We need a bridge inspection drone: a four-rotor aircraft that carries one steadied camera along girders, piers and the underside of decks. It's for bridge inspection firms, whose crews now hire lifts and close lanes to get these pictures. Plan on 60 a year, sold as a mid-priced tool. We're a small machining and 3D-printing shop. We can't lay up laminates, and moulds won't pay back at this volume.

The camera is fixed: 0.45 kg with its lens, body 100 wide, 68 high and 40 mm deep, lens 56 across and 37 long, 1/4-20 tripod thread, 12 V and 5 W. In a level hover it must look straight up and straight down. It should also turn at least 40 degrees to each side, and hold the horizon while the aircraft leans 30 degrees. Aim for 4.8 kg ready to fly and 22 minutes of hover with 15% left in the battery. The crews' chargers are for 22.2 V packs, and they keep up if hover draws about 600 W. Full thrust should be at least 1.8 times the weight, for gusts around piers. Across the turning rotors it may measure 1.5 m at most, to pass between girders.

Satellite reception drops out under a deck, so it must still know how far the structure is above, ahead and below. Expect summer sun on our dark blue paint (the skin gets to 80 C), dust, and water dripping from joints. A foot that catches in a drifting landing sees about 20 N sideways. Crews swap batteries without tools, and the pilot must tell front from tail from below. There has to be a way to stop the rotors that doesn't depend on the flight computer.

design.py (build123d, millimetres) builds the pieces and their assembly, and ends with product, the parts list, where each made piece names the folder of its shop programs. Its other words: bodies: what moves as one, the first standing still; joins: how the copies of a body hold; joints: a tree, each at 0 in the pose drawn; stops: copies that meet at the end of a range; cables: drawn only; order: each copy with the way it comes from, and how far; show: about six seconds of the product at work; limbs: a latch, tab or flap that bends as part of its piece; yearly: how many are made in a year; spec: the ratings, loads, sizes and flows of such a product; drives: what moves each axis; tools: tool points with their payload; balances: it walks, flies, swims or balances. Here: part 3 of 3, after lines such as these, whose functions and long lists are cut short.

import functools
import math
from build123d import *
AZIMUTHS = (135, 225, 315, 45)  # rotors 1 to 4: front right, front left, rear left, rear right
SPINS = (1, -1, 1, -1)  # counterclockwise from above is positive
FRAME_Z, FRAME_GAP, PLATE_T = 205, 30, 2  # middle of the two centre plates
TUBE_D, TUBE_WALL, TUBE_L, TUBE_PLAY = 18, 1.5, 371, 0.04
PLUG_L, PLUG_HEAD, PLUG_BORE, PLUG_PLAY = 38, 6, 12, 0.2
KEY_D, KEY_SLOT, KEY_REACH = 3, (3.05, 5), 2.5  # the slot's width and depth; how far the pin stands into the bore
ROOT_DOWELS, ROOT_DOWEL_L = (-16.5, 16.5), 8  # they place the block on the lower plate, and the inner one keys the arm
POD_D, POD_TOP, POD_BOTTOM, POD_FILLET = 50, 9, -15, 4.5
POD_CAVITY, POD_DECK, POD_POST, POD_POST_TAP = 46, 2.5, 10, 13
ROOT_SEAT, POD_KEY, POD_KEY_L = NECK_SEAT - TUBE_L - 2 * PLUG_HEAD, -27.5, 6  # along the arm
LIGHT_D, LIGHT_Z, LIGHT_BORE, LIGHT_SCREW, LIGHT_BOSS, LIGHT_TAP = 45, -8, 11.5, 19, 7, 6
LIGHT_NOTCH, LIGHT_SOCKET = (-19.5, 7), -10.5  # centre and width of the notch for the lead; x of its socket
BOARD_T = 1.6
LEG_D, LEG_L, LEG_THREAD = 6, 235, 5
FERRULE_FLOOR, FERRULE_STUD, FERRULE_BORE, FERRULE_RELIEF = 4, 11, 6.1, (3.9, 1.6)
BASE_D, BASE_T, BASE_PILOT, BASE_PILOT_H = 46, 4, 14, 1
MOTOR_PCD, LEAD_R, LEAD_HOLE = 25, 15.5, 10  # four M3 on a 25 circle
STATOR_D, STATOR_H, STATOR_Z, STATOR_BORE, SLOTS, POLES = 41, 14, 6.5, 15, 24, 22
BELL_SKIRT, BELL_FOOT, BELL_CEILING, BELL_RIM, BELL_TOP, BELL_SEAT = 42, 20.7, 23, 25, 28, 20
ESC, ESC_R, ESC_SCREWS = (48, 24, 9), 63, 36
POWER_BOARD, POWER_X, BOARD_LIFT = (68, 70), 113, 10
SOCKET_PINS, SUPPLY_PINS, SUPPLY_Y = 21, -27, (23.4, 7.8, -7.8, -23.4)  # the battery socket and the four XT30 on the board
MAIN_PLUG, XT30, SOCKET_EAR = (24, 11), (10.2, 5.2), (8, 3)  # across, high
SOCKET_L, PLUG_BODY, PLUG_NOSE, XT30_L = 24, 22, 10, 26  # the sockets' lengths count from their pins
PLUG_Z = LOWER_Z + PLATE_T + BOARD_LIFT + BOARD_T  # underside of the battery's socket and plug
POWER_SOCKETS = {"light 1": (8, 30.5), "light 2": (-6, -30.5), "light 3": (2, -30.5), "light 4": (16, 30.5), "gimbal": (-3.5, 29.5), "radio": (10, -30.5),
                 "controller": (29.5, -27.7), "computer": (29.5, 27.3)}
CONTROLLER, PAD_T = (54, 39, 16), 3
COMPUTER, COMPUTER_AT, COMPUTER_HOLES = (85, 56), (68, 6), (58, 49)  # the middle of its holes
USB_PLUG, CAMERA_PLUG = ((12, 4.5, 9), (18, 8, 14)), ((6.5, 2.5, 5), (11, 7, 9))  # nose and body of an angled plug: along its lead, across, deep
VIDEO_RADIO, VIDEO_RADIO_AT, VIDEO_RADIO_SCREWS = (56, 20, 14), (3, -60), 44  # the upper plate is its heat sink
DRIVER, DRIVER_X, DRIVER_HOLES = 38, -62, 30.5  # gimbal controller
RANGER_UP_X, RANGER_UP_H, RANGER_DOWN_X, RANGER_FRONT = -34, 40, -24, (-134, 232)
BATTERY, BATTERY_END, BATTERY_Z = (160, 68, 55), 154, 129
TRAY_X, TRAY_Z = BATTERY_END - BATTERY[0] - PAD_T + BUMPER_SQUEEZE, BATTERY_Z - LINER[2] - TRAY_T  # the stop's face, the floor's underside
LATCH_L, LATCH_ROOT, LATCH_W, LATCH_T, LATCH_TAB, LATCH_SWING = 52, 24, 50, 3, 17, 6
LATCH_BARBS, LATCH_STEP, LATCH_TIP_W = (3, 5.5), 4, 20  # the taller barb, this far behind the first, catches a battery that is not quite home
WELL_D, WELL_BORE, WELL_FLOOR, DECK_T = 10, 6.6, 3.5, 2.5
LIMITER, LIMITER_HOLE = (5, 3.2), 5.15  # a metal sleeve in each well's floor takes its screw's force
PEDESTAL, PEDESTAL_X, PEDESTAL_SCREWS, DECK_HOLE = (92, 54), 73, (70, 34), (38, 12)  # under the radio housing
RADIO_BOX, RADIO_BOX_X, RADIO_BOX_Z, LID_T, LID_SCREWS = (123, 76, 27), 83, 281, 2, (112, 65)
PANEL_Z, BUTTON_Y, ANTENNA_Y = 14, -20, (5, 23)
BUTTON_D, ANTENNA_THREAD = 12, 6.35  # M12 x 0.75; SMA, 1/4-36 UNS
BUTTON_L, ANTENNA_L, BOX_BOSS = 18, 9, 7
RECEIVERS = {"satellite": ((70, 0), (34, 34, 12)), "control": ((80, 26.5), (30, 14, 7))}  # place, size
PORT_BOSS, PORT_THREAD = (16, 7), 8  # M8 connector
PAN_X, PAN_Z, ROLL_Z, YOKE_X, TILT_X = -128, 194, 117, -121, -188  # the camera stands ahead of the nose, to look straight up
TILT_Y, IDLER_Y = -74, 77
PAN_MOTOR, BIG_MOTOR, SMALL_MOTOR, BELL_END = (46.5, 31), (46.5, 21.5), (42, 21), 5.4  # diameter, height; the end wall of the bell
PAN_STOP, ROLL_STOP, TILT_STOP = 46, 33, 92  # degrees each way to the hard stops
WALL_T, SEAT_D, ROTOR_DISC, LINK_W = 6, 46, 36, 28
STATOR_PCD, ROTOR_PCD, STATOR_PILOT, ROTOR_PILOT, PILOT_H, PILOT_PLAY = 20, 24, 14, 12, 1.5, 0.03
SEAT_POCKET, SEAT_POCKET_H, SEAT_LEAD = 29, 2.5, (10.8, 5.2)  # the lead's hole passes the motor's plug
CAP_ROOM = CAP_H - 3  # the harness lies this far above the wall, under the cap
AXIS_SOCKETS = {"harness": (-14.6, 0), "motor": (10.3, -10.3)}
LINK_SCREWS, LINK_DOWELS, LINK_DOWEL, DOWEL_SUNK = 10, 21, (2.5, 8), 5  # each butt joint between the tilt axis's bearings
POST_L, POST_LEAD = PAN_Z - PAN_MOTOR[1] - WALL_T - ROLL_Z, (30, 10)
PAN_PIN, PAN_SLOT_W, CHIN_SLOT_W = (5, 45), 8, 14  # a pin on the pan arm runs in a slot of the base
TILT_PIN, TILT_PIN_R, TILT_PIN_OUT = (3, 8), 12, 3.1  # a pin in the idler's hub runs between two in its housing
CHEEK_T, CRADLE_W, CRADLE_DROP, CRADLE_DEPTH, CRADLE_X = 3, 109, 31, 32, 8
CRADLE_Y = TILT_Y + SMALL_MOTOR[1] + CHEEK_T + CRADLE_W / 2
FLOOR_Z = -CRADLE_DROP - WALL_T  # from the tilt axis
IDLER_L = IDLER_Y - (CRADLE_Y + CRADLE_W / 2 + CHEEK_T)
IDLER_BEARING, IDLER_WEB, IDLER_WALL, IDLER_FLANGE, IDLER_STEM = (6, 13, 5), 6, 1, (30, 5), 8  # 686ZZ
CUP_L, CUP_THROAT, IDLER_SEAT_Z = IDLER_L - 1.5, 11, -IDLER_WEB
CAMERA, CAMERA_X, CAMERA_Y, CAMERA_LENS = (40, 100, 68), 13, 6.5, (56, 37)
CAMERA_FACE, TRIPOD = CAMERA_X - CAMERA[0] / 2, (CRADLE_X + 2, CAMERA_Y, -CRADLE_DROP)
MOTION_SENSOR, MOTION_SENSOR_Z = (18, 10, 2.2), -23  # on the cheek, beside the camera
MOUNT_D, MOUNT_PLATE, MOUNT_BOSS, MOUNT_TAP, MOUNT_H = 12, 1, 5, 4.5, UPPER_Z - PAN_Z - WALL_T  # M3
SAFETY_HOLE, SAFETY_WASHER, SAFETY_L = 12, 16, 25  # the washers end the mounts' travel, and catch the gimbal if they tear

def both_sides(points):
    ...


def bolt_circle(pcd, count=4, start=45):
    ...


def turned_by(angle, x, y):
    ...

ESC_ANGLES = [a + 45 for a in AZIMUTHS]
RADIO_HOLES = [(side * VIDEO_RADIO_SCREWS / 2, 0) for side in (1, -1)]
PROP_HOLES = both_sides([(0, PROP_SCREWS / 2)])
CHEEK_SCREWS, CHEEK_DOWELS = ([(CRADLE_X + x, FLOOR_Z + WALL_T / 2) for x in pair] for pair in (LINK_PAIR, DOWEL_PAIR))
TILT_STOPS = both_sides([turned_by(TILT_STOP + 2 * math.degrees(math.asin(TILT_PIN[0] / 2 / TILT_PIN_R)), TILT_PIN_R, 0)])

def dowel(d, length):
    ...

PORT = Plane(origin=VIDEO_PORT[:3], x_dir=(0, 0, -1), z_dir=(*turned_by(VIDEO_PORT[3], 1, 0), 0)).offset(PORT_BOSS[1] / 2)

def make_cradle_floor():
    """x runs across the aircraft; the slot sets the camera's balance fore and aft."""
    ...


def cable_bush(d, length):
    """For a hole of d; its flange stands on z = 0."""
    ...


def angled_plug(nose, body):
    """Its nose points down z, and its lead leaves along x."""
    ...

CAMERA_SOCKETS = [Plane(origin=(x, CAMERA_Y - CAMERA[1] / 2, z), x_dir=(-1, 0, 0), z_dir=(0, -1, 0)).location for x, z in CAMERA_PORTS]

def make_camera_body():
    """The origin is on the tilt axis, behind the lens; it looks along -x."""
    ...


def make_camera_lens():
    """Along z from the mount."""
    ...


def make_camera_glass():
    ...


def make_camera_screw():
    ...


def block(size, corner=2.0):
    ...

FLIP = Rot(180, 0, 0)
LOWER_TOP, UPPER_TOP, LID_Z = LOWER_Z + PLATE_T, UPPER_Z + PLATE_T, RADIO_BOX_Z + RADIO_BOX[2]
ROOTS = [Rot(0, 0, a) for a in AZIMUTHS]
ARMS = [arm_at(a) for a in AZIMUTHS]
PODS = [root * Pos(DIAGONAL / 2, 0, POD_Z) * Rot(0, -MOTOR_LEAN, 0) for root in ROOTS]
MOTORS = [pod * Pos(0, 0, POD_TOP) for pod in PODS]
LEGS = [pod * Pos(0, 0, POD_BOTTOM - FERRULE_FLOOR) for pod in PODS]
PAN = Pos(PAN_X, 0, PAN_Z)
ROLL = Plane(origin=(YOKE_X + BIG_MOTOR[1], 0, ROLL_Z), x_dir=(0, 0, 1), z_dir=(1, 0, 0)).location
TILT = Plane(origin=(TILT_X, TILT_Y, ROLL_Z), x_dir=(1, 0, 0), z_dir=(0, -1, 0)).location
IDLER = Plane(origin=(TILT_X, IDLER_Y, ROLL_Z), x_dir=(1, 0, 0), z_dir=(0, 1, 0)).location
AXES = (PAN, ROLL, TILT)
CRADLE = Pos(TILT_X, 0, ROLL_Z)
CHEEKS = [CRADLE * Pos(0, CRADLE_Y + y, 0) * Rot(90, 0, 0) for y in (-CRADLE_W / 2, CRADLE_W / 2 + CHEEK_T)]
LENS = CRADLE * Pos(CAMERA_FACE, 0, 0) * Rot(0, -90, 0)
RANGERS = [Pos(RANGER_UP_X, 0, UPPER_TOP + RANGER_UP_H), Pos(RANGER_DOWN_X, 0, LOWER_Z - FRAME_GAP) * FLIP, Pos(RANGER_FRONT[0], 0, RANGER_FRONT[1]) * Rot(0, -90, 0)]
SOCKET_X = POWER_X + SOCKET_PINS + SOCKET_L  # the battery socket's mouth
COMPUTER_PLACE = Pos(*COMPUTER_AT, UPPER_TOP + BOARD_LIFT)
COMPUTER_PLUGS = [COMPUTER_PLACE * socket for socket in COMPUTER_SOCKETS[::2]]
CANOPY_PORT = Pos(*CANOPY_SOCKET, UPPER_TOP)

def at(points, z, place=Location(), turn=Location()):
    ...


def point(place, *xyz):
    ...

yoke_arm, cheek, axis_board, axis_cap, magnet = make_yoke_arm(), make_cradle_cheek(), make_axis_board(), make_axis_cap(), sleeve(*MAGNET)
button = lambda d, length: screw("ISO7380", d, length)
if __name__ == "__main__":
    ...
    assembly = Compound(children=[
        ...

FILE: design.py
        *[p * dowel(*TILT_PIN) for p in at([(TILT_PIN_R, 0)], IDLER_FLANGE[1] + TILT_PIN_OUT - IDLER_L, IDLER, FLIP) + at(TILT_STOPS, IDLER_SEAT_Z - TILT_PIN_OUT, IDLER)],  # Tilt stop pin
        *[p * cheek for p in CHEEKS],  # Cradle cheek
        CHEEKS[0] * FLIP * cable_bush(ROTOR_PILOT, CHEEK_T - PILOT_H - 0.2),  # Cheek bush-1
        CHEEKS[0] * Pos(0, MOTION_SENSOR_Z) * FLIP * block(MOTION_SENSOR, 1),  # Motion sensor-1
        *[p * button(2.5, 8) for p in at(bolt_circle(ROTOR_PCD), 0, CHEEKS[0], FLIP) + at(bolt_circle(ROTOR_PCD), CHEEK_T, CHEEKS[1])],  # Cheek screw
        CRADLE * Pos(CRADLE_X, CRADLE_Y, FLOOR_Z) * Rot(0, 0, 90) * make_cradle_floor(),  # Cradle floor-1
        *[p * button(3, 10) for p in at(CHEEK_SCREWS, CHEEK_T, CHEEKS[0]) + at(CHEEK_SCREWS, 0, CHEEKS[1], FLIP)],  # Floor screw
        CRADLE * make_camera_body(),  # Camera body-1
        LENS * make_camera_lens(),  # Camera lens-1
        LENS * Pos(0, 0, CAMERA_LENS[1] - 5) * make_camera_glass(),  # Camera glass-1
        *[CRADLE * p * angled_plug(*CAMERA_PLUG) for p in CAMERA_SOCKETS],  # Camera plug
        CRADLE * Pos(*TRIPOD[:2], FLOOR_Z) * FLIP * make_camera_screw(),  # Camera screw-1
    ])


# Product

def copies(name, first, last=None):
    return [f"{name}-{k}" for k in range(first, (last or first) + 1)]


def of_arm(name, k, each=1):
    """The copies that belong to rotor or gimbal axis k, counted from 0."""
    return copies(name, k * each + 1, (k + 1) * each)


def made(folder, material, finish, **more):
    return {"folder": folder, "material": material, "finish": finish, **more}


def bought(name, material, finish, grams, *threads):
    return {"bought": name, "material": material, "finish": finish, "grams": grams, **({"threads": list(threads)} if threads else {})}


def thread(d, pitch, start, end, male=False):
    return {"male": male, "d": d, "pitch": pitch, "from": list(start), "to": list(end)}


def tapped(d, pitch, points, z0, z1):
    return [thread(d, pitch, (x, y, z0), (x, y, z1)) for x, y in points]


def spacer(d, pitch, length, grams):
    return bought(f"aluminium round spacer M{d} x {length}, threaded, outside {2 * d:g}", "aluminium", "plain aluminium", grams, thread(d, pitch, (0, 0, 0), (0, 0, length)))


def gimbal_motor(prefix, size, ohms, rating, grams):
    name = f"brushless gimbal motor {size[0]} x {size[1]}, hollow shaft on two preloaded ball bearings, {ohms} ohm, {rating} N m at 1 A"
    return {f"{prefix} gimbal motor base": bought(name, "aluminium", "black anodised", grams[0], *tapped(2.5, 0.45, bolt_circle(STATOR_PCD), 0, -5)),
            f"{prefix} gimbal motor windings": bought(name, "copper on silicon steel", "copper", grams[1]),
            f"{prefix} gimbal motor bell": bought(name, "aluminium and steel", "black anodised", grams[2], *tapped(2.5, 0.45, bolt_circle(ROTOR_PCD), -size[1], BELL_END - size[1]))}


def m8_connector(use):
    name = f"M8 {use.lower()} panel socket, 8 poles, with angled plug"
    return {f"{use} socket": bought(name, "nickel brass", "nickel", 5, thread(PORT_THREAD, 1, (0, 0, 0), (0, 0, -14), True), thread(PORT_THREAD, 1, (0, 0, 2), (0, 0, 8), True)),
            f"{use} socket nut": bought(name, "nickel brass", "nickel", 0.8, thread(PORT_THREAD, 1, (0, 0, 0), (0, 0, 2.5))),
            f"{use} plug": bought(name, "PA6", "black plastic", 5, thread(PORT_THREAD, 1, (0, 0, 2), (0, 0, 8)))}


def cable(d, finish, *runs):
    """Each run is a body and corners on it; the cable rounds each corner at a radius of 3.3 diameters."""
    corners = [(run[0], Vector(p)) for run in runs for p in run[1:]]
    ways = [(b - a).normalized() for (_, a), (_, b) in zip(corners, corners[1:])]
    through = [[corners[0][0], corners[0][1], ways[0]]]
    for (body, corner), before, after in zip(corners[1:], ways, ways[1:]):
        lead = 3.3 * d * math.tan(math.radians(before.get_angle(after)) / 2)
        through += [[body, corner - before * lead, before], [body, corner + after * lead, after]] if lead > 0.5 else [[body, corner, after]]
    through.append([corners[-1][0], corners[-1][1], ways[-1]])
    return {"d": d, "finish": finish, "through": [[body, [round(v, 2) for v in p], [round(v, 3) for v in way]] for body, p, way in through]}


def wire(d, finish, *corners):
    return cable(d, finish, ("frame", *corners))


def twin(across, *corners, d=1.2):
    """A red and a black core side by side."""
    return [wire(d, finish, *[Vector(p) + Vector(across).normalized() * side * (d + 0.1) / 2 for p in corners]) for side, finish in ((1, "red silicone"), (-1, "black silicone"))]


def from_board(name, z):
    """A lead's start in a socket of the power board, rising to z."""
    x, y = POWER_SOCKETS[name]
    return (POWER_X + x, y, PLUG_Z), (POWER_X + x, y, z)


def arm_cables(k):
    root, tube, pod, esc = ROOTS[k], ARMS[k], PODS[k], Rot(0, 0, ESC_ANGLES[k])
    mouth, side = ROOT_SEAT - PLUG_HEAD, (1, -1, -1, 1)[k]
    phases = [wire(2.4, "black silicone", point(esc, ESC_R - ESC[1] / 2, -4 - y, 195), point(root, 5.7 + 2.4 * y, y, 197.5), point(tube, mouth, y, 0.8),
                   point(pod, -LEAD_R, y, -0.6), point(pod, -LEAD_R, y, POD_TOP + STATOR_Z - 1.6)) for y in (-2.45, 0, 2.45)]
    light = twin(point(root, 0, 1, 0), *from_board(f"light {k + 1}", 212), (70, 14 * side, 212), point(root, 8, 0, 206), point(tube, mouth - 8, 0, -2.8), point(tube, -21.5, 0, -2.8),
                 point(pod, -16.6, 0, LIGHT_Z - 3.1), point(pod, LIGHT_SOCKET - 1, 0, LIGHT_Z - 3.1))
    x, y = ((-13, 1), (0, -1), (13, -1), (0, 1))[k]
    signal = wire(1.4, "white rubber", point(esc, 52, 3, LOWER_TOP + ESC[2]), point(esc, 52, 3, 214), (0.8 * x, 34 * y, 214), (x, 34 * y, 233), (x, 18.5 * y, 233))
    socket = point(CANOPY_PORT, 0, 0, -14) + Vector(turned_by(AZIMUTHS[k], 1.2, 0))
    enable = wire(1, "yellow rubber", socket, socket - (0, 0, 5), (socket.X, 30, socket.Z - 5), (socket.X, 22, 216), *[point(esc, r, -6, 216) for r in (18, 52)], point(esc, 52, -6, LOWER_TOP + ESC[2]))
    supply = []
    for lane, finish in ((-1.7, "black silicone"), (1.7, "red silicone")):
        y = SUPPLY_Y[(1, 2, 3, 0)[k]] + lane
        start, end = (POWER_X + SUPPLY_PINS - XT30_L, y, PLUG_Z + XT30[1] / 2), (ESC_R - ESC[1] / 2, 13 - lane * (1, 1, -1, 1)[k], 195)
        turns = ([(20, y, 208), point(esc, 20, end[1], 208), point(esc, 36, end[1], 195)], [(40, y, 205), (14 + lane, -12, 208), point(esc, 36, end[1], 195)],
                 [(55, y, 204), (40, y + 12, 208), (15 + lane, y + 12, 208), (15 + lane, end[1], 199), point(esc, 40, end[1], 195)],
                 [(55, y, 204), (40, y - 12, 208), (-13 + lane, y - 12, 208), point(esc, 36, end[1], 195)])[k]
        supply.append(wire(3, finish, start, *turns, point(esc, *end)))
    return [*phases, *light, signal, enable, *supply]


def gimbal_cables():
    """The harness passes through the hollow shafts, and a lead leaves it at each axis board; the video lead lies in a free loop over the yoke."""
    top, level, socket = PAN_Z + WALL_T + CAP_ROOM, ROLL_Z + POST_LEAD[0], AXIS_SOCKETS["harness"]
    back, front, side = YOKE_X + BIG_MOTOR[1] + WALL_T + CAP_ROOM, YOKE_X - WALL_T - 6, TILT_Y - WALL_T - CAP_ROOM
    deck = UPPER_TOP + BOARD_LIFT + 4
    start = lambda y: ("frame", (DRIVER_X - DRIVER / 2, y, deck), (-101, y, deck), (-101, y, top))
    pan = lambda y: [(*start(y), (PAN_X, y, top), (PAN_X, y, PAN_Z)), ("pan link", (PAN_X, y, level), (back, y, level))]
    roll = lambda y: [*pan(y), ("pan link", (back, y, ROLL_Z), (YOKE_X + 10, y, ROLL_Z)), ("yoke", (front, y, ROLL_Z), (front - 2, TILT_Y + 17, ROLL_Z + y), (TILT_X + 39, TILT_Y + 8, ROLL_Z + y), (TILT_X + 37, side, ROLL_Z + y))]
    board = lambda axis, y: [point(axis, 14, y, WALL_T + CAP_ROOM), point(axis, 0, 2 * y, WALL_T + CAP_ROOM), point(axis, socket[0], 0, WALL_T + CAP_ROOM), point(axis, socket[0], 0, WALL_T + BOARD_T)]
    (x, y), down = AXIS_SOCKETS["motor"], SEAT_LEAD[0] + 1.15
    phases = [cable(1.2, "black rubber", (body, point(axis, x, y, WALL_T + BOARD_T), point(axis, x, y, WALL_T + CAP_ROOM - 3), point(axis, down, 0, WALL_T + CAP_ROOM - 3), point(axis, down, 0, 0)))
              for body, axis in zip(("frame", "pan link", "yoke"), AXES)]
    to_cradle, gap = [*roll(0), ("yoke", (TILT_X, side, ROLL_Z), (TILT_X, TILT_Y, ROLL_Z))], CRADLE_Y - CRADLE_W / 2 + 1.7
    beside = [(body, *[Vector(p) - (1.5, 0, 1.5) for p in corners]) for body, *corners in to_cradle]
    beside[0] = (beside[0][0], beside[0][1] + (1.5, 0, 0), *beside[0][2:])
    supply, video = (point(CRADLE * socket, CAMERA_PLUG[1][0] / 2, 0, 3.5) for socket in CAMERA_SOCKETS)
    return [cable(2.4, "black rubber", (*start(4.5), *board(PAN, 4.5))),
            cable(2.4, "black rubber", *pan(-2), ("pan link", *board(ROLL, 2))),
            cable(2.4, "black rubber", *roll(2), ("yoke", *board(TILT, 2))),
            cable(1.6, "black rubber", *to_cradle, ("cradle", (TILT_X, supply.Y, ROLL_Z), (TILT_X, supply.Y, supply.Z), supply)),
            cable(1.2, "grey rubber", *beside, ("cradle", (TILT_X - 1.5, gap, ROLL_Z - 1.5), (TILT_X - 1.5, gap, ROLL_Z + MOTION_SENSOR_Z + MOTION_SENSOR[1] / 2))),
            cable(3, "black rubber", ("frame", point(PORT.location, 16, 0, 17), point(PORT.location, 30, 0, 17)), ("yoke", (-138, -68, 145), (-134, -30, 145), (-157, -30, 168), (-160, -64, 169)),
                  ("cradle", video + (-14, -22, 8), video - (14, 0, 0), video)), *phases]

def body_cables():
    rear, header, floor, panel = CONTROLLER[0] / 2, point(COMPUTER_PLACE, 0, COMPUTER_HOLES[1] / 2, BOARD_T + 8), RADIO_BOX_Z + LID_T, RADIO_BOX_X + RADIO_BOX[0] / 2
    thin = lambda *corners: twin((0.4, 1, 0), *corners)
    to_header = lambda x, z: [(header.X + x, header.Y, z), header + (x, 0, 0)]
    outlet = Vector(SOCKET_X + PLUG_BODY - 6, MAIN_PLUG[0] / 2, PLUG_Z + MAIN_PLUG[1] / 2)
    battery = [wire(5.5, finish, (BATTERY_END, 10 - k, 178), (171 + k, 10 - k, 178), (216 + k, 52, 160), (195 + k, 90, 186), outlet + (k, 34, 0), outlet + (k, 0, 0))
               for k, finish in ((2.9, "red silicone"), (-2.9, "black silicone"))]
    network, usb = (point(plug, USB_PLUG[1][0] / 2, 0, 9) for plug in COMPUTER_PLUGS)
    radio = lambda x, y: Vector(VIDEO_RADIO_AT[0] + x * VIDEO_RADIO[0] / 2, VIDEO_RADIO_AT[1] + y * VIDEO_RADIO[1] / 2, UPPER_TOP + VIDEO_RADIO[2] / 2)
    lead, fork, hole = point(CANOPY_PORT, 16, 0, 17), Vector(DECK_HOLE[0], 2, floor + 8), DECK_HOLE[0]
    satellite, control = (Vector(*place, floor + 4) - (size[0] / 2, 0, 0) for place, size in RECEIVERS.values())
    button, (video_jack, control_jack) = Vector(panel - BUTTON_L, BUTTON_Y, RADIO_BOX_Z + PANEL_Z), (Vector(panel - ANTENNA_L, y, RADIO_BOX_Z + PANEL_Z) for y in ANTENNA_Y)
    return [*battery,
            *thin(*from_board("controller", 227), (126, -8, 227), (rear, -8, 227)),
            *thin(*from_board("computer", 227), (126, 40, 227), (88, 42, 227), (88, 42, 248), *to_header(20, 248)),
            *twin((0.4, 1, 0), *from_board("gimbal", 216.5), (70, 10, 216.5), (DRIVER_X, 6, 216.5), (DRIVER_X, 6, UPPER_TOP + BOARD_LIFT), d=1.6),
            *twin((1, 0.4, 0), *from_board("radio", 215), (72, -10, 215), (20, -10, 215), (7, -22, 215), (7, -39, 215), (7, -39, radio(0, 1).Z), radio(0, 1) + (4, 0, 0)),
            *thin((rear, 10, 238), (34, 10, 238), (38, 14, 248), *to_header(-20, 248)),
            *thin((-rear, 0, 236), (DRIVER_X + DRIVER / 2, 0, 236)),
            *thin(point(RANGERS[0], 0, 0, 0), (RANGER_UP_X, 0, 246), (20, 16, 248), *to_header(-12, 251)),
            *thin(point(RANGERS[1], 0, 0, 0), (RANGER_DOWN_X, 0, 178), (-14, 28, 180), (-8, 30, 200), (6, 40, 212), (8, 40, 249), *to_header(-6, 249)),
            *thin(point(RANGERS[2], 3, 0, 0), (-108, 0, RANGER_FRONT[1] + 3), (-70, 28, 249), (20, 32, 253), *to_header(0, 253)),
            wire(3, "grey rubber", radio(1, 0.4), radio(1, 0.4) + (20, 0, 0), (network.X - 20, network.Y - 20, network.Z), network - (0, 16, 0), network),
            wire(2, "black rubber", point(CANOPY_PORT, 0, 0, -14), point(CANOPY_PORT, 0, 0, -21), (10, 42, 203), (13, 34, 212), (13, 34, 233), (13, 18.5, 233)),
            # Three leads go to the canopy, each with a plug and a loop that lets it be lifted 100 mm
            wire(3, "black rubber", point(PORT.location, 0, 0, -14), point(PORT.location, 0, 0, -22), (-98, -22, 244), (-64, -22, 246), (-62, -66, 238), (-30, -40, 252), (15, -28, 250), (20, 8, 256), (96, 46, 250), usb + (0, 14, 0), usb),
            wire(4, "black rubber", lead, lead + (34, 0, 0), (58, 30, 262), (-4, 40, 262), (-12, 2, 262), (hole, 2, 262), fork),
            wire(1.8, "brown rubber", radio(1, -0.4), radio(1, -0.4) + (36, 0, 0), (70, -34, 258), (-6, -40, 262), (-8, -6, 266), (hole, -3, 266), (hole, -3, floor + 20), (50, -24, floor + 20),
                 (96, -24, floor + 20), video_jack - (14, 0, 0), video_jack),
            wire(2, "black rubber", fork, fork + (0, 0, 8), (46, 2, floor + 16), (46, 2, satellite.Z), satellite + (0, 2, 0)),
            wire(1.6, "black rubber", fork, fork + (0, 0, 6), (42, 10, floor + 14), (50, control.Y, control.Z), control),
            *twin((1, 0.4, 0), fork, fork + (0, 0, 10), (44, -28, floor + 17), (104, -28, floor + 17), button - (12, 0, 0), button),
            wire(1.2, "black rubber", control + (RECEIVERS["control"][1][0], 0, 0), control + (40, 0, 0), control_jack - (14, 0, 0), control_jack)]


def put(names, way=None, travel=40, **more):
    return {"put": [names] if isinstance(names, str) else names, **({"from": [round(v, 4) for v in way], "travel": travel} if way is not None else {}), **more}


def group(name, *steps):
    return {"group": name, "steps": list(steps)}


def way(place, *xyz):
    return point(place, *xyz) - place.position


TOP, BELOW, NOSE, TAIL = (0, 0, 1), (0, 0, -1), (-1, 0, 0), (1, 0, 0)
POD_NAMES, LEG_NAMES = (copies(f"Front {name}", 1, 2) + copies(f"Rear {name}", 1, 2) for name in ("pod", "leg"))
PROP_NAMES = [f"Propeller {'CCW' if spin > 0 else 'CW'}-{k // 2 + 1}" for k, spin in enumerate(SPINS)]
GIMBAL_MOTORS = [[f"{size} gimbal motor {part}-1" for part in ("base", "windings", "bell")] for size in ("Pan", "Large", "Small")]
MOTOR_PARTS = ("Motor base", "Stator core", "Stator windings", "Motor bell", "Magnet ring", "Motor shaft")


def arm_steps(k):
    n, up, down, inward = k + 1, way(PODS[k], *TOP), way(PODS[k], *BELOW), way(ARMS[k], *NOSE)
    return [group(f"tube {n}", put(f"Arm tube-{n}"), put(f"Tube plug-{2 * n - 1}", -inward), put(f"Tube plug-{2 * n}", inward)),
            group(f"arm {n}", put(POD_NAMES[k]), put(f"Pod key-{n}", way(ARMS[k], *BELOW)), put([f"{part}-{n}" for part in MOTOR_PARTS], up), put(of_arm("Motor screw", k, 4), down),
                  put(f"Phase bush-{n}", down), put(f"@tube {n}", inward, 50), put(of_arm("Pinch screw", k, 2), way(ARMS[k], *BELOW)), put(f"Light board-{n}", down),
                  put(of_arm("Light screw", k, 2), down)),
            put(f"@arm {n}", -inward, 70)]


def root_steps(k):
    return [group(f"root {k + 1}", put(f"Root block-{k + 1}"), put(of_arm("Root dowel", k, 2), BELOW)), put(f"@root {k + 1}", TOP),
            put(of_arm("Root screw", k, 2) + of_arm("Root screw", k + 4, 2), BELOW)]


def leg_steps(k):
    n, up, down = k + 1, way(PODS[k], *TOP), way(PODS[k], *BELOW)
    return [group(f"leg {n}", put(f"Leg ferrule-{n}"), put(LEG_NAMES[k], down), put(f"Foot-{n}", down)), put(f"Lens-{n}", down), put(f"@leg {n}", down),
            put(PROP_NAMES[k], up), put(f"Propeller plate-{n}", up), put(of_arm("Propeller screw", k, 2), up)]


def axis_steps(k):
    out = way(AXES[k], *TOP)
    return [put(f"Lead bush-{k + 1}", out), put(GIMBAL_MOTORS[k], -out), put(of_arm("Stator screw", k, 4), out), put(f"Encoder magnet-{k + 1}", out), put(f"Axis board-{k + 1}", out),
            put(f"Axis cap-{k + 1}", out), put(of_arm("Cap screw", k, 2), out)]


ALLOY, BLACK, RIGHT, LEFT, PORT_OUT = "aluminium 6061-T6", "black anodised", (0, 1, 0), (0, -1, 0), PORT.z_dir
MOTOR_NAME = "brushless outrunner motor 4114 on two preloaded ball bearings, balanced, 24 slots 22 poles, N42SH magnets, 380 KV, 25.2 V 24 A"
CAMERA_NAME = "mirrorless inspection camera 24 MP with 16 to 50 mm lens, 12 V 5 W"
MOUNT_NAME = "bonded soft silicone mount 12 x 20 M3, two tapped holes, 4 N/mm along and 1 N/mm across"
BUTTON_NAME = "arming push button 12 mm, latching, sealed, 2 A"
SMA = thread(ANTENNA_THREAD, 0.706, (0, 0, 0), (0, 0, -ANTENNA_L), True)
SCREWS = {"ISO7380 M3x8": ("Pillar", "Sensor", "Shell", "Root"), "ISO7380 M3x6": ("Power board", "Gimbal controller", "Tray", "Mount"), "ISO7380 M3x10": ("Post", "Floor", "Safety", "Socket"),
          "ISO7380 M2.5x6": ("Light", "Speed controller", "Computer", "Radio"), "ISO7380 M2.5x8": ("Stator", "Cheek"), "ISO4762 M3x6": ("Motor",), "ISO4762 M3x10": ("Pinch",),
          "ISO4762 M3x12": ("Propeller", "Yoke"), "ISO4762 M2.5x10": ("Rotor",), "ISO4762 M2.5x12": ("Cap",), "TAPPING 2.9x9.5": ("Bracket", "Housing"), "ISO7380 M3x12": ("Stop",)}
DOWELS = {"Root dowel": (KEY_D, ROOT_DOWEL_L), "Pod key": (KEY_D, POD_KEY_L), "Link dowel": LINK_DOWEL, "Pan stop pin": PAN_PIN, "Tilt stop pin": TILT_PIN}
POD_THREADS = [thread(LEG_THREAD, 0.8, (0, 0, POD_BOTTOM), (0, 0, POD_BOTTOM + POD_POST_TAP))]
HULL_WAY = [[0, 0, -48], [LATCH_TAB + 14, 0, 0], [0, 0, -70]]  # down, back past the latch's tip, and off

product = {
    "name": "Bridge inspection quadcopter",
    "yearly": 60,
    "pieces": {
        "Lower plate": made("lower_plate", ALLOY, BLACK),
        "Upper plate": made("upper_plate", ALLOY, BLACK),
        "Root block": made("root_block", ALLOY, BLACK),
        "Tube plug": made("tube_plug", ALLOY, BLACK),
        "Front pod": made("motor_pod", ALLOY, "#b0202a anodised", threads=POD_THREADS),
        "Rear pod": made("motor_pod", ALLOY, BLACK, threads=POD_THREADS),
        "Light board": made("light_board", "FR4", "black"),
        "Lens": made("lens", "PC", "clear"),
        "Leg ferrule": made("leg_ferrule", "aluminium 7075-T6", "plain aluminium", threads=[thread(LEG_THREAD, 0.8, (0, 0, FERRULE_RELIEF[1]), (0, 0, FERRULE_STUD), True)]),
        "Propeller plate": made("propeller_plate", ALLOY, BLACK),
        "Power board": made("power_board", "FR4", "green"),
        "Controller pad": made("controller_pad", "foam", "black foam"),
        "Sensor bracket": made("sensor_bracket", "PA12", "black plastic"),
        "Battery tray": made("battery_tray", "aluminium 5052-H32", BLACK),
        "Battery pad": made("battery_pad", "foam", "black foam"),
        "Side pad": made("side_pad", "felt", "black felt"),
        "Battery bumper": made("battery_bumper", "foam", "black foam"),
        "Battery liner": made("battery_liner", "PC", "black plastic"),
        "Battery latch": made("battery_latch", "PA12", "black plastic"),
        "Hull": made("hull", "resin", "#0e1424 paint"),
        "Chin cover": made("chin_cover", "resin", "#0e1424 paint"),
        "Safety washer": made("safety_washer", ALLOY, BLACK),
        "Canopy": made("canopy", "resin", "#0e1424 paint"),
        "Sensor pane": made("sensor_pane", "PC", "clear"),
        "Radio housing": made("radio_housing", "PA12", "black plastic"),
        "Radio lid": made("radio_lid", "PA12", "black plastic"),
        "Gimbal base": made("gimbal_base", ALLOY, BLACK),
        "Pan arm": made("pan_arm", ALLOY, BLACK),
        "Roll post": made("roll_post", ALLOY, BLACK),
        "Yoke bar": made("yoke_bar", ALLOY, BLACK),
        "Yoke arm": made("yoke_arm", ALLOY, BLACK),
        "Idler housing": made("idler_housing", ALLOY, "dark grey anodised"),
        "Idler hub": made("idler_hub", ALLOY, BLACK),
        "Cradle cheek": made("cradle_cheek", ALLOY, BLACK),
        "Cradle floor": made("cradle_floor", ALLOY, BLACK),
        "Axis board": made("axis_board", "FR4", "green"),
        "Axis cap": made("axis_cap", "PA12", "black plastic"),
        # Screws into metal and the latch's nuts are set with medium threadlocker; those of the shells and lights, and the legs' studs, only with a dry nylon patch; neither is drawn
        **{f"{use} screw": {"bought": size, "finish": "stainless steel"} for size, uses in SCREWS.items() for use in uses},
        "Clamp bolt": {"bought": "ISO4762 M3x25", "finish": "stainless steel"},
        **{name: {"bought": f"ISO2338 {d}x{length}", "finish": "stainless steel"} for name, (d, length) in DOWELS.items()},
        "Computer post": {"bought": f"STANDOFF M2.5x{PLATE_T + BOARD_LIFT}", "finish": "stainless steel"},
        "Clinch nut": {"bought": "CLINCH M3", "finish": "stainless steel"},
        "Latch stud": {"bought": "STUD M3x6", "finish": "stainless steel"},
        "Latch nut": {"bought": "ISO4032 M3", "finish": "stainless steel"},
        "Idler bearing outer ring": {"bought": "BEARING 686"},
        "Idler bearing inner ring": {"bought": "BEARING 686"},
        "Arm tube": bought(f"roll-wrapped carbon tube {TUBE_D} x {TUBE_D - 2 * TUBE_WALL:g}, cut to {TUBE_L}", "carbon fibre", "black plastic", 45),
        "Front leg": bought(f"pultruded carbon rod {LEG_D}, white, cut to {LEG_L}", "carbon fibre", "white paint", 10.3),
        "Rear leg": bought(f"pultruded carbon rod {LEG_D}, black, cut to {LEG_L}", "carbon fibre", "black plastic", 10.3),
        "Motor base": bought(MOTOR_NAME, "aluminium", "plain aluminium", 24, *tapped(3, 0.5, bolt_circle(MOTOR_PCD), 0, BASE_T)),
        "Stator core": bought(MOTOR_NAME, "silicon steel", "dark green paint", 62),
        "Stator windings": bought(MOTOR_NAME, "copper", "copper", 26),
        "Motor bell": bought(MOTOR_NAME, "aluminium", "plain aluminium", 12, *tapped(3, 0.5, PROP_HOLES, BELL_TOP, BELL_CEILING)),
        "Magnet ring": bought(MOTOR_NAME, "steel and neodymium", "black paint", 39),
        "Motor shaft": bought(MOTOR_NAME, "hardened stainless steel", "stainless steel", 3.3),
        "Propeller CCW": bought("carbon propeller 17 x 5.8 inch, counterclockwise", "carbon fibre", "black plastic", 28),
        "Propeller CW": bought("carbon propeller 17 x 5.8 inch, clockwise", "carbon fibre", "black plastic", 28),
        "Foot": bought("rubber end cap for 6 mm rod, 25 long", "rubber EPDM", "black rubber", 0.8),
        "Pillar": spacer(3, 0.5, FRAME_GAP, 1.82),
        "Board post": spacer(3, 0.5, BOARD_LIFT, 0.6),
        "Sensor post": spacer(3, 0.5, RANGER_UP_H, 2.4),
        "Safety post": spacer(3, 0.5, SAFETY_L, 1.5),
        "Shell sleeve": bought(f"aluminium spacer sleeve {LIMITER[0]} x {LIMITER[1]} x {WELL_FLOOR}", "aluminium", "plain aluminium", 0.11),
        "Speed controller": bought("brushless speed controller 6S 40 A in a finned case, current limit set to 24 A, with a hardware enable input and 3.5 mm bullet sockets", "aluminium", BLACK, 26, *tapped(2.5, 0.45, both_sides([(0, ESC_SCREWS / 2)]), 0, 5)),
        "Supply connector": bought("XT30PW board socket with its plug, 30 A", "PA6", "yellow plastic", 2.5),
        "Battery socket": bought("two-pole board socket with screw ears, 120 A", "PA6", "yellow plastic", 14),
        "Battery plug": bought("two-pole anti-spark plug with side outlet, 120 A", "PA6", "#f0e6b4 plastic", 12),
        # Eight by three cells of 3 Ah, 30 A and 47 g lie across the case, nested
        "Battery": bought("lithium-ion battery pack 6S4P of 18650 cells, 22.2 V 12 Ah 120 A, in a case, with 100 A slow fuse, protection board and thermistor", "ABS", "#3f8fdc plastic", 1280),
        "Flight controller": bought("flight controller with gyroscopes, accelerometers and barometer, 5 V 2.5 W", "aluminium", "dark grey plastic", 40),
        "Computer": bought("single-board computer 85 x 56, coated, 12 V 5 W, with a 5 V outlet for sensors", "FR4", "green", 50),
        "Computer plug": bought("angled plug of a USB or network lead", "PVC", "black plastic", 4),
        "Camera plug": bought("angled plug of a camera's supply or video lead", "PVC", "black plastic", 1.5),
        "Gimbal controller": bought("three-axis gimbal controller module with encoder inputs, coated, for 12 to 26 V, limited to 1 A a motor, 12 V outlet for the camera", "FR4", "green", 12),
        "Range sensor": bought("laser range sensor 12 m, 5 V 0.7 W", "ABS", "black plastic", 6),
        "Satellite receiver": bought("satellite receiver module with patch antenna and compass, 5 V 0.5 W", "ABS", "dark grey plastic", 28),
        "Control radio": bought("radio control receiver 2.4 GHz with a switched stop output, 5 V 0.5 W", "ABS", "dark grey plastic", 6),
        "Video radio": bought("video and telemetry radio module 5.8 GHz with output filter, 12 V 3 W", "aluminium", "plain aluminium", 35, *tapped(2.5, 0.45, RADIO_HOLES, 0, 5)),
        "Antenna": bought("angled stub antenna 2.4 GHz on an SMA bulkhead", "brass", "black plastic", 5, SMA),
        "Video antenna": bought("angled stub antenna 5.8 GHz on an SMA bulkhead", "brass", "black plastic", 4.5, SMA),
        "Antenna nut": bought("SMA bulkhead nut, 1/4-36 UNS", "brass", "brass", 0.4, thread(ANTENNA_THREAD, 0.706, (0, 0, 0), (0, 0, 2))),
        "Arming button": bought(BUTTON_NAME, "stainless steel 304", "stainless steel", 5.8, thread(BUTTON_D, 0.75, (0, 0, 0), (0, 0, -BUTTON_L), True)),
        "Arming button nut": bought(BUTTON_NAME, "nickel brass", "nickel", 1.1, thread(BUTTON_D, 0.75, (0, 0, 0), (0, 0, 3))),
        **m8_connector("Video"),
        **m8_connector("Canopy"),
        "Mount rubber": bought(MOUNT_NAME, "silicone", "black rubber", 2),
        "Mount plate": bought(MOUNT_NAME, "zinc steel", "zinc steel", 1.2, thread(3, 0.5, (0, 0, 0), (0, 0, MOUNT_TAP))),
        **gimbal_motor("Pan", PAN_MOTOR, 18, 0.4, (31, 68, 62)),  # the roll motor with a stack twice as high
        **gimbal_motor("Large", BIG_MOTOR, 12, 0.2, (28, 36, 43)),
        **gimbal_motor("Small", SMALL_MOTOR, 12, 0.12, (24, 29, 37)),
        **{f"{use} bush": bought(f"split flanged nylon cable bush for a hole of {d} mm", "PA6", "black plastic", grams)
           for use, d, grams in (("Lead", SEAT_LEAD[1], 0.06), ("Post", POST_LEAD[1], 0.2), ("Harness", ROTOR_PILOT, 0.19), ("Cheek", ROTOR_PILOT, 0.11), ("Phase", LEAD_HOLE, 0.2))},
        "Motion sensor": bought("gyroscope and accelerometer module 18 x 10, 3.3 V 4 mA", "FR4", "green", 1),
        "Encoder magnet": bought("ring magnet 15 x 10 x 5, magnetised across, neodymium", "neodymium magnet", "nickel", 3.68),
        "Camera body": bought(CAMERA_NAME, "magnesium", "black plastic", 290, thread(6.35, 1.27, TRIPOD, (*TRIPOD[:2], TRIPOD[2] + 7))),
        "Camera lens": bought(CAMERA_NAME, "PC", "black plastic", 150),
        "Camera glass": bought(CAMERA_NAME, "glass", "clear", 10),
        "Camera screw": bought("camera screw 1/4-20 UNC x 11, hexagon socket", "stainless steel 304", "stainless steel", 7, thread(6.35, 1.27, (0, 0, 0), (0, 0, -11), True)),
    },
    "bodies": {
        "frame": ["Lower plate-1"],
        **{f"rotor {k + 1}": [PROP_NAMES[k], *[f"{name}-{k + 1}" for name in (*MOTOR_PARTS[3:], "Propeller plate")], *of_arm("Propeller screw", k, 2)] for k in range(4)},
        "pan link": ["Pan arm-1", "Roll post-1", "Post bush-1", "Harness bush-1", "Lead bush-2", GIMBAL_MOTORS[0][2], *GIMBAL_MOTORS[1][:2], "Encoder magnet-1", "Axis board-2", "Axis cap-2", *of_arm("Cap screw", 1, 2),
                     *of_arm("Stator screw", 1, 4), *copies("Rotor screw", 1, 4), *copies("Post screw", 1, 2), "Pan stop pin-1", *copies("Pillar", 7, 8), *copies("Stop screw", 1, 2)],
        "yoke": ["Yoke bar-1", "Harness bush-2", "Lead bush-3", *copies("Yoke arm", 1, 2), GIMBAL_MOTORS[1][2], *GIMBAL_MOTORS[2][:2], "Encoder magnet-2", "Axis board-3", "Axis cap-3", *of_arm("Cap screw", 2, 2),
                 *copies("Stator screw", 9, 16), *copies("Rotor screw", 5, 8), *copies("Yoke screw", 1, 4), "Idler housing-1", "Idler bearing outer ring-1",
                 *copies("Link dowel", 1, 4), *copies("Tilt stop pin", 2, 3)],
        "cradle": ["Cradle floor-1", *copies("Cradle cheek", 1, 2), GIMBAL_MOTORS[2][2], "Encoder magnet-3", "Idler hub-1", "Idler bearing inner ring-1", *copies("Cheek screw", 1, 8),
                   *copies("Floor screw", 1, 4), "Camera body-1", "Camera lens-1", "Camera glass-1", "Camera screw-1", "Motion sensor-1", "Cheek bush-1",
                   *copies("Link dowel", 5, 8), "Tilt stop pin-1", *copies("Camera plug", 1, 2)],
    },
    "joins": [
        *[[nut, "Lower plate-1" if k < 10 else "Upper plate-1", "press"] for k, nut in enumerate(copies("Clinch nut", 1, 16))],
        *[[post, "Upper plate-1", "press"] for post in copies("Computer post", 1, 4)],
        *[join for k in range(4) for join in (
            [f"Arm tube-{k + 1}", f"Root block-{k + 1}", "clamp"], [f"Arm tube-{k + 1}", POD_NAMES[k], "clamp"], [f"Pod key-{k + 1}", POD_NAMES[k], "press"],
            [LEG_NAMES[k], f"Leg ferrule-{k + 1}", "glue"], [f"Foot-{k + 1}", LEG_NAMES[k], "press"],
            [f"Supply connector-{k + 1}", "Power board-1", "solder"], [f"Phase bush-{k + 1}", POD_NAMES[k], "glue"],
            *[[plug, f"Arm tube-{k + 1}", "glue"] for plug in of_arm("Tube plug", k, 2)],
            *[[pin, f"Root block-{k + 1}", "press"] for pin in of_arm("Root dowel", k, 2)])],
        *[[pin, link, "press"] for pin, link in zip(copies("Link dowel", 1, 8), ["Yoke arm-1"] * 2 + ["Yoke arm-2"] * 2 + ["Cradle floor-1"] * 4)],
        ["Pan stop pin-1", "Pan arm-1", "press"], ["Tilt stop pin-1", "Idler hub-1", "press"], *[[pin, "Idler housing-1", "press"] for pin in copies("Tilt stop pin", 2, 3)],
        *[[f"Encoder magnet-{k + 1}", GIMBAL_MOTORS[k][2], "glue"] for k in range(3)],
        *[[f"{unit}-1", "Radio housing-1", "glue"] for unit in ("Satellite receiver", "Control radio")],  # double-sided tape
        ["Idler bearing inner ring-1", "Idler hub-1", "press"],
        *[[bush, wall, "glue"] for bush, wall in zip(["Post bush-1", *copies("Lead bush", 1, 3), *copies("Harness bush", 1, 2), "Cheek bush-1"],
                                                    ("Roll post-1", "Gimbal base-1", "Roll post-1", "Yoke arm-1", "Pan arm-1", "Yoke bar-1", "Cradle cheek-1"))],
        *[[stud, "Battery tray-1", "press"] for stud in copies("Latch stud", 1, 2)], *[[washer, "Chin cover-1", "glue"] for washer in copies("Safety washer", 1, 2)],
        *[[sleeve, shell, "glue"] for sleeve, shell in zip(copies("Shell sleeve", 1, 14), ["Chin cover-1"] * 4 + ["Hull-1"] * 4 + ["Canopy-1"] * 6)],
        *[[pane, "Canopy-1", "glue"] for pane in copies("Sensor pane", 1, 2)], *[[pad, "Battery tray-1", "glue"] for pad in copies("Side pad", 1, 2)],
        ["Battery socket-1", "Power board-1", "solder"], ["Battery plug-1", "Battery socket-1", "press"],
        *[[f"{use} plug-{k}", unit, "press"] for use, unit in (("Computer", "Computer-1"), ("Camera", "Camera body-1")) for k in (1, 2)],
        ["Motion sensor-1", "Cradle cheek-1", "glue"], ["Controller pad-1", "Upper plate-1", "glue"], ["Flight controller-1", "Controller pad-1", "glue"], ["Battery pad-1", "Lower plate-1", "glue"],
        ["Battery liner-1", "Battery pad-1", "glue"], ["Battery liner-2", "Battery tray-1", "glue"], ["Battery bumper-1", "Battery tray-1", "glue"],
    ],
    "joints": [
        *[{"name": f"rotor {k + 1}", "type": "hinge", "on": "frame", "moves": f"rotor {k + 1}", "at": list(MOTORS[k].position), "axis": list(way(MOTORS[k], *TOP))} for k in range(4)],
        # The gimbal's controller keeps one degree inside the hard stops
        {"name": "pan", "type": "hinge", "on": "frame", "moves": "pan link", "at": list(PAN.position), "axis": [0, 0, 1], "range": [-PAN_STOP, PAN_STOP]},
        {"name": "roll", "type": "hinge", "on": "pan link", "moves": "yoke", "at": list(ROLL.position), "axis": [1, 0, 0], "range": [-ROLL_STOP, ROLL_STOP]},
        {"name": "tilt", "type": "hinge", "on": "yoke", "moves": "cradle", "at": list(TILT.position), "axis": [0, 1, 0], "range": [-TILT_STOP, TILT_STOP]},
    ],
    "stops": [{"joint": joint, "at": side * angle, "between": [moving, fixed]} for joint, angle, moving, ends in (
        ("pan", PAN_STOP, "Pan stop pin-1", ["Gimbal base-1"] * 2), ("roll", ROLL_STOP, "Yoke bar-1", ["Pillar-8", "Pillar-7"]), ("tilt", TILT_STOP, "Tilt stop pin-1", copies("Tilt stop pin", 2, 3)))
        for side, fixed in zip((1, -1), ends)],
    "limbs": [{"name": "latch", "of": "Battery latch-1", "box": [[BATTERY_END - LATCH_L, -LATCH_W, TRAY_Z - 2 * LATCH_T], [BATTERY_END + 2 * LATCH_TAB, LATCH_W, BATTERY_Z + 2 * LATCH_BARBS[1]]],
               "at": [BATTERY_END - LATCH_L, 0, TRAY_Z - LATCH_T / 2], "axis": [0, 1, 0], "range": [0, LATCH_SWING]}],
    "drives": [
        *[{"joint": f"rotor {k}", "by": [f"Stator core-{k}", f"Magnet ring-{k}"], "rated": 0.35, "peak": 0.6, "speed": 36000} for k in range(1, 5)],
        # The gimbal controller limits each motor to its rated 1 A, so there is no higher peak.
        *[{"joint": joint, "by": motor[::2], "rated": torque, "peak": torque, "speed": 90} for joint, motor, torque in zip(("pan", "roll", "tilt"), GIMBAL_MOTORS, (0.4, 0.2, 0.12))],
    ],
    "tools": [{"on": "Cradle floor-1", "at": [TILT_X, 0, ROLL_Z], "payload_kg": 0.45}],
    "balances": True,
    # Rails
    #   22.2 V, 27 A in a hover and 4 x 24 + 3 = 99 A at full thrust: battery with its 100 A slow fuse, two 10 AWG leads, 120 A plug, shunts on the power board.
    #   22.2 V 2 A, fuse F3 of 3 A: gimbal controller with its three motors and the camera, by two 24 AWG cores.
    #   12 V 1.3 A, regulator U2 on the power board, which draws 0.8 A at 22.2 V through fuse F2 of 2 A: video radio, four lights; through fuse F4 of 1.5 A, the computer with three range sensors.
    #   5 V 0.7 A, regulator U1, which draws 0.2 A at 22.2 V through fuse F1 of 2 A: only the flight controller, by the board's one six-pole plug, with satellite receiver and control radio.
    #   3.3 V 50 mA, from the gimbal controller: the three encoders and the motion sensor.
    # Drivers and inputs
    #   Rotor motors 1 to 4, 24 A peak: speed controllers 1 to 4, 40 A, limited to 24 A, fed by XT30 and 16 AWG; three 18 AWG phases with bullet plugs in each tube; a signal lead to the flight controller.
    #   Pan, roll and tilt motors, 1 A at most, and their encoders: gimbal controller, one lead of six 28 AWG cores to each axis board, and from there three phases to the motor.
    #   Motion sensor on the cradle: gimbal controller, a four-core lead through the hollow shafts.
    #   Camera: supply and trigger through the hollow shafts; video by the outside lead and the M8 socket to the computer.
    #   Lights 1 to 4, 0.1 A each: two cores from the power board through each tube.
    #   Range sensors up, down and forward: serial leads to the computer. Video radio: network lead to the computer. Current and voltage: flight controller.
    #   Satellite receiver and control radio: flight controller, by the canopy's eight-core harness and its M8 plug.
    #   Stop: the latching button and the receiver's stop output lie in series with the four speed controllers' hardware enable, past the flight controller.
    #   The button is pressed with the rotors at rest, and the transmitter's switch stops them; pulling the battery plug cuts every rail. No brakes and no fans.
    # A lead of several cores is drawn as one cable or as a pair, and the small plugs on boards and modules are left out
    "cables": [*[c for k in range(4) for c in arm_cables(k)], *gimbal_cables(), *body_cables()],
    "order": [
        put("Lower plate-1"), put(copies("Clinch nut", 1, 10), TOP),
        put(copies("Speed controller", 1, 4), TOP), put(copies("Speed controller screw", 1, 8), BELOW),
        *[step for k in range(4) for step in root_steps(k)],
        put(copies("Pillar", 1, 4), TOP), put(copies("Pillar screw", 1, 4), BELOW), put(copies("Pillar", 5, 6), BELOW), put(copies("Pillar screw", 11, 12), TOP),
        put(copies("Board post", 1, 4), TOP), put(copies("Power board screw", 1, 4), BELOW),
        group("power", put("Power board-1"), put(["Battery socket-1", *copies("Supply connector", 1, 4)], TOP)), put("@power", TOP),
        put(copies("Power board screw", 5, 6) + copies("Socket screw", 1, 2), TOP),
        *[step for k in range(4) for step in arm_steps(k)],
        group("upper deck", put("Upper plate-1"), put(copies("Clinch nut", 11, 16) + copies("Computer post", 1, 4), BELOW),
              put(copies("Board post", 5, 8) + copies("Sensor post", 1, 2) + ["Sensor bracket-1", "Video radio-1", "Canopy socket-1"], TOP),
              put(copies("Radio screw", 1, 2) + copies("Gimbal controller screw", 1, 4) + copies("Pillar screw", 9, 10) + copies("Bracket screw", 1, 2) + ["Canopy socket nut-1"], BELOW),
              put(copies("Safety post", 1, 2), BELOW), put(copies("Pillar screw", 13, 14), TOP)),
        put("@upper deck", TOP, 70), put(copies("Pillar screw", 5, 8) + copies("Root screw", 17, 24), TOP), put(copies("Clamp bolt", 1, 8), TOP),
        put("Controller pad-1", TOP), put(["Flight controller-1", "Computer-1", "Gimbal controller-1"], TOP), put(copies("Computer screw", 1, 4) + copies("Gimbal controller screw", 5, 8), TOP),
        put(copies("Computer plug", 1, 2), TAIL), put("Canopy plug-1", TOP),
        put("Range sensor-1", TOP), put(copies("Sensor screw", 1, 2), TOP), put("Range sensor-2", BELOW), put(copies("Sensor screw", 3, 4), BELOW),
        put("Range sensor-3", NOSE), put(copies("Bracket screw", 3, 4), NOSE),
        group("tray", put("Battery tray-1"), put(copies("Latch stud", 1, 2), TOP, 70), put("Battery latch-1", BELOW), put(copies("Latch nut", 1, 2), BELOW),
              put("Battery liner-2", TOP, 70), put(["Battery bumper-1", *copies("Side pad", 1, 2)], TOP, 70)),
        put("Battery pad-1", BELOW), put("Battery liner-1", BELOW), put("@tray", BELOW, 70), put(copies("Tray screw", 1, 4), BELOW, 70),
        group("pan drive", put("Gimbal base-1"), *axis_steps(0), *[put([f"Mount rubber-{k + 1}", *of_arm("Mount plate", k, 2)], TOP) for k in range(4)], put(copies("Mount screw", 1, 4), BELOW)),
        put("@pan drive", BELOW, 60), put(copies("Mount screw", 5, 8), TOP),
        group("chin", put("Chin cover-1"), put(copies("Shell sleeve", 1, 4), TOP), put(copies("Safety washer", 1, 2), TOP)), put("@chin", BELOW, 60),
        put(copies("Shell screw", 1, 2) + copies("Safety screw", 1, 2), BELOW),
        group("pan link", put("Pan arm-1"), put("Pan stop pin-1", TOP), put("Harness bush-1", BELOW), put("Roll post-1", BELOW), put(copies("Post screw", 1, 2), TOP), put("Post bush-1", TAIL)),
        put("@pan link", BELOW, 70), put(copies("Rotor screw", 1, 4), BELOW, 70), *axis_steps(1), put("Yoke bar-1", NOSE, 60), put("Harness bush-2", NOSE), put(copies("Rotor screw", 5, 8), NOSE),
        put(copies("Pillar", 7, 8), NOSE), put(copies("Stop screw", 1, 2), TAIL, 20),
        group("tilt drive", put("Yoke arm-1"), put(copies("Link dowel", 1, 2), TAIL), *axis_steps(2), put("Cradle cheek-1", RIGHT), put(copies("Cheek screw", 1, 4), RIGHT),
              put(["Motion sensor-1", "Cheek bush-1"], RIGHT)),
        group("idler hub", put("Idler hub-1"), put(["Idler bearing outer ring-1", "Idler bearing inner ring-1"], RIGHT), put("Tilt stop pin-1", RIGHT), put("Cradle cheek-2", LEFT),
              put(copies("Cheek screw", 5, 8), LEFT)),
        group("idler", put("Idler housing-1"), put(copies("Tilt stop pin", 2, 3), LEFT), put("Yoke arm-2", RIGHT), put(copies("Stator screw", 13, 16), RIGHT), put(copies("Link dowel", 3, 4), TAIL)),
        group("head", put("Cradle floor-1"), put(copies("Link dowel", 5, 6), LEFT), put(copies("Link dowel", 7, 8), RIGHT), put("@tilt drive", LEFT), put(copies("Floor screw", 1, 2), LEFT),
              put("@idler hub", RIGHT), put(copies("Floor screw", 3, 4), RIGHT), put("@idler", RIGHT)),
        put("@head", NOSE), put(copies("Yoke screw", 1, 4), TAIL, 20),
        put(["Camera body-1", "Camera lens-1", "Camera glass-1"], NOSE, 70), put("Camera screw-1", BELOW),
        *[put(plug, path=[[0, -8, 0], [0, 0, 40]]) for plug in copies("Camera plug", 1, 2)],
        group("hull", put("Hull-1"), put(copies("Shell sleeve", 5, 8), TOP)), put("@hull", path=HULL_WAY), put(copies("Shell screw", 3, 6), BELOW),
        group("radios", put("Radio housing-1"), put(["Arming button-1", "Antenna-1", "Video antenna-1"], TAIL),
              put(["Arming button nut-1", *copies("Antenna nut", 1, 2)], path=[[-17, 0, 0], [0, 0, 30]]), put(["Satellite receiver-1", "Control radio-1"], TOP),
              put("Radio lid-1", TOP), put(copies("Housing screw", 5, 8), TOP)),
        group("top", put("Canopy-1"), put(copies("Shell sleeve", 9, 14), BELOW), put("Sensor pane-1", TOP), put("Sensor pane-2", path=[[10, 0, 0], [0, 0, -40]]),
              put("@radios", TOP), put(copies("Housing screw", 1, 4), BELOW, 80), put("Video socket-1", PORT_OUT),
              put("Video socket nut-1", path=[[round(-8 * v, 2) for v in PORT_OUT], [0, 0, -40]])),
        put("@top", TOP, 80), put(copies("Shell screw", 7, 12), TOP, 70), put("Video plug-1", PORT_OUT),
        *[step for k in range(4) for step in leg_steps(k)],
        put("Battery-1", TAIL, 180), put("Battery plug-1", TAIL),
    ],
    "show": [{"move": {**{f"rotor {k + 1}": spin * 900 * (step + 1) for k, spin in enumerate(SPINS)}, "pan": pan, "roll": roll, "tilt": tilt}, "seconds": 1.25, "steady": True}
             for step, (pan, roll, tilt) in enumerate(((35, 0, 10), (-35, 0, 30), (0, 0, 90), (20, 30, 0), (-20, -30, -60), (0, 0, 0)))],
    "spec": {"grams": 4800,
             "volts": 22.2, "watts": 600, "run_hours": 0.37,  # in a hover at the mass as drawn, on 85% of the battery
             # Full thrust at each motor, and a foot that catches in a drifting landing
             "loads": [*[{"on": pod, "newtons": 27, "way": [0, 0, 1], "at": list(motor.position)} for pod, motor in zip(POD_NAMES, MOTORS)],
                       {"on": LEG_NAMES[0], "newtons": 20, "way": [1, 0, 0], "at": list(point(LEGS[0], 0, 0, -LEG_L))}]},
}
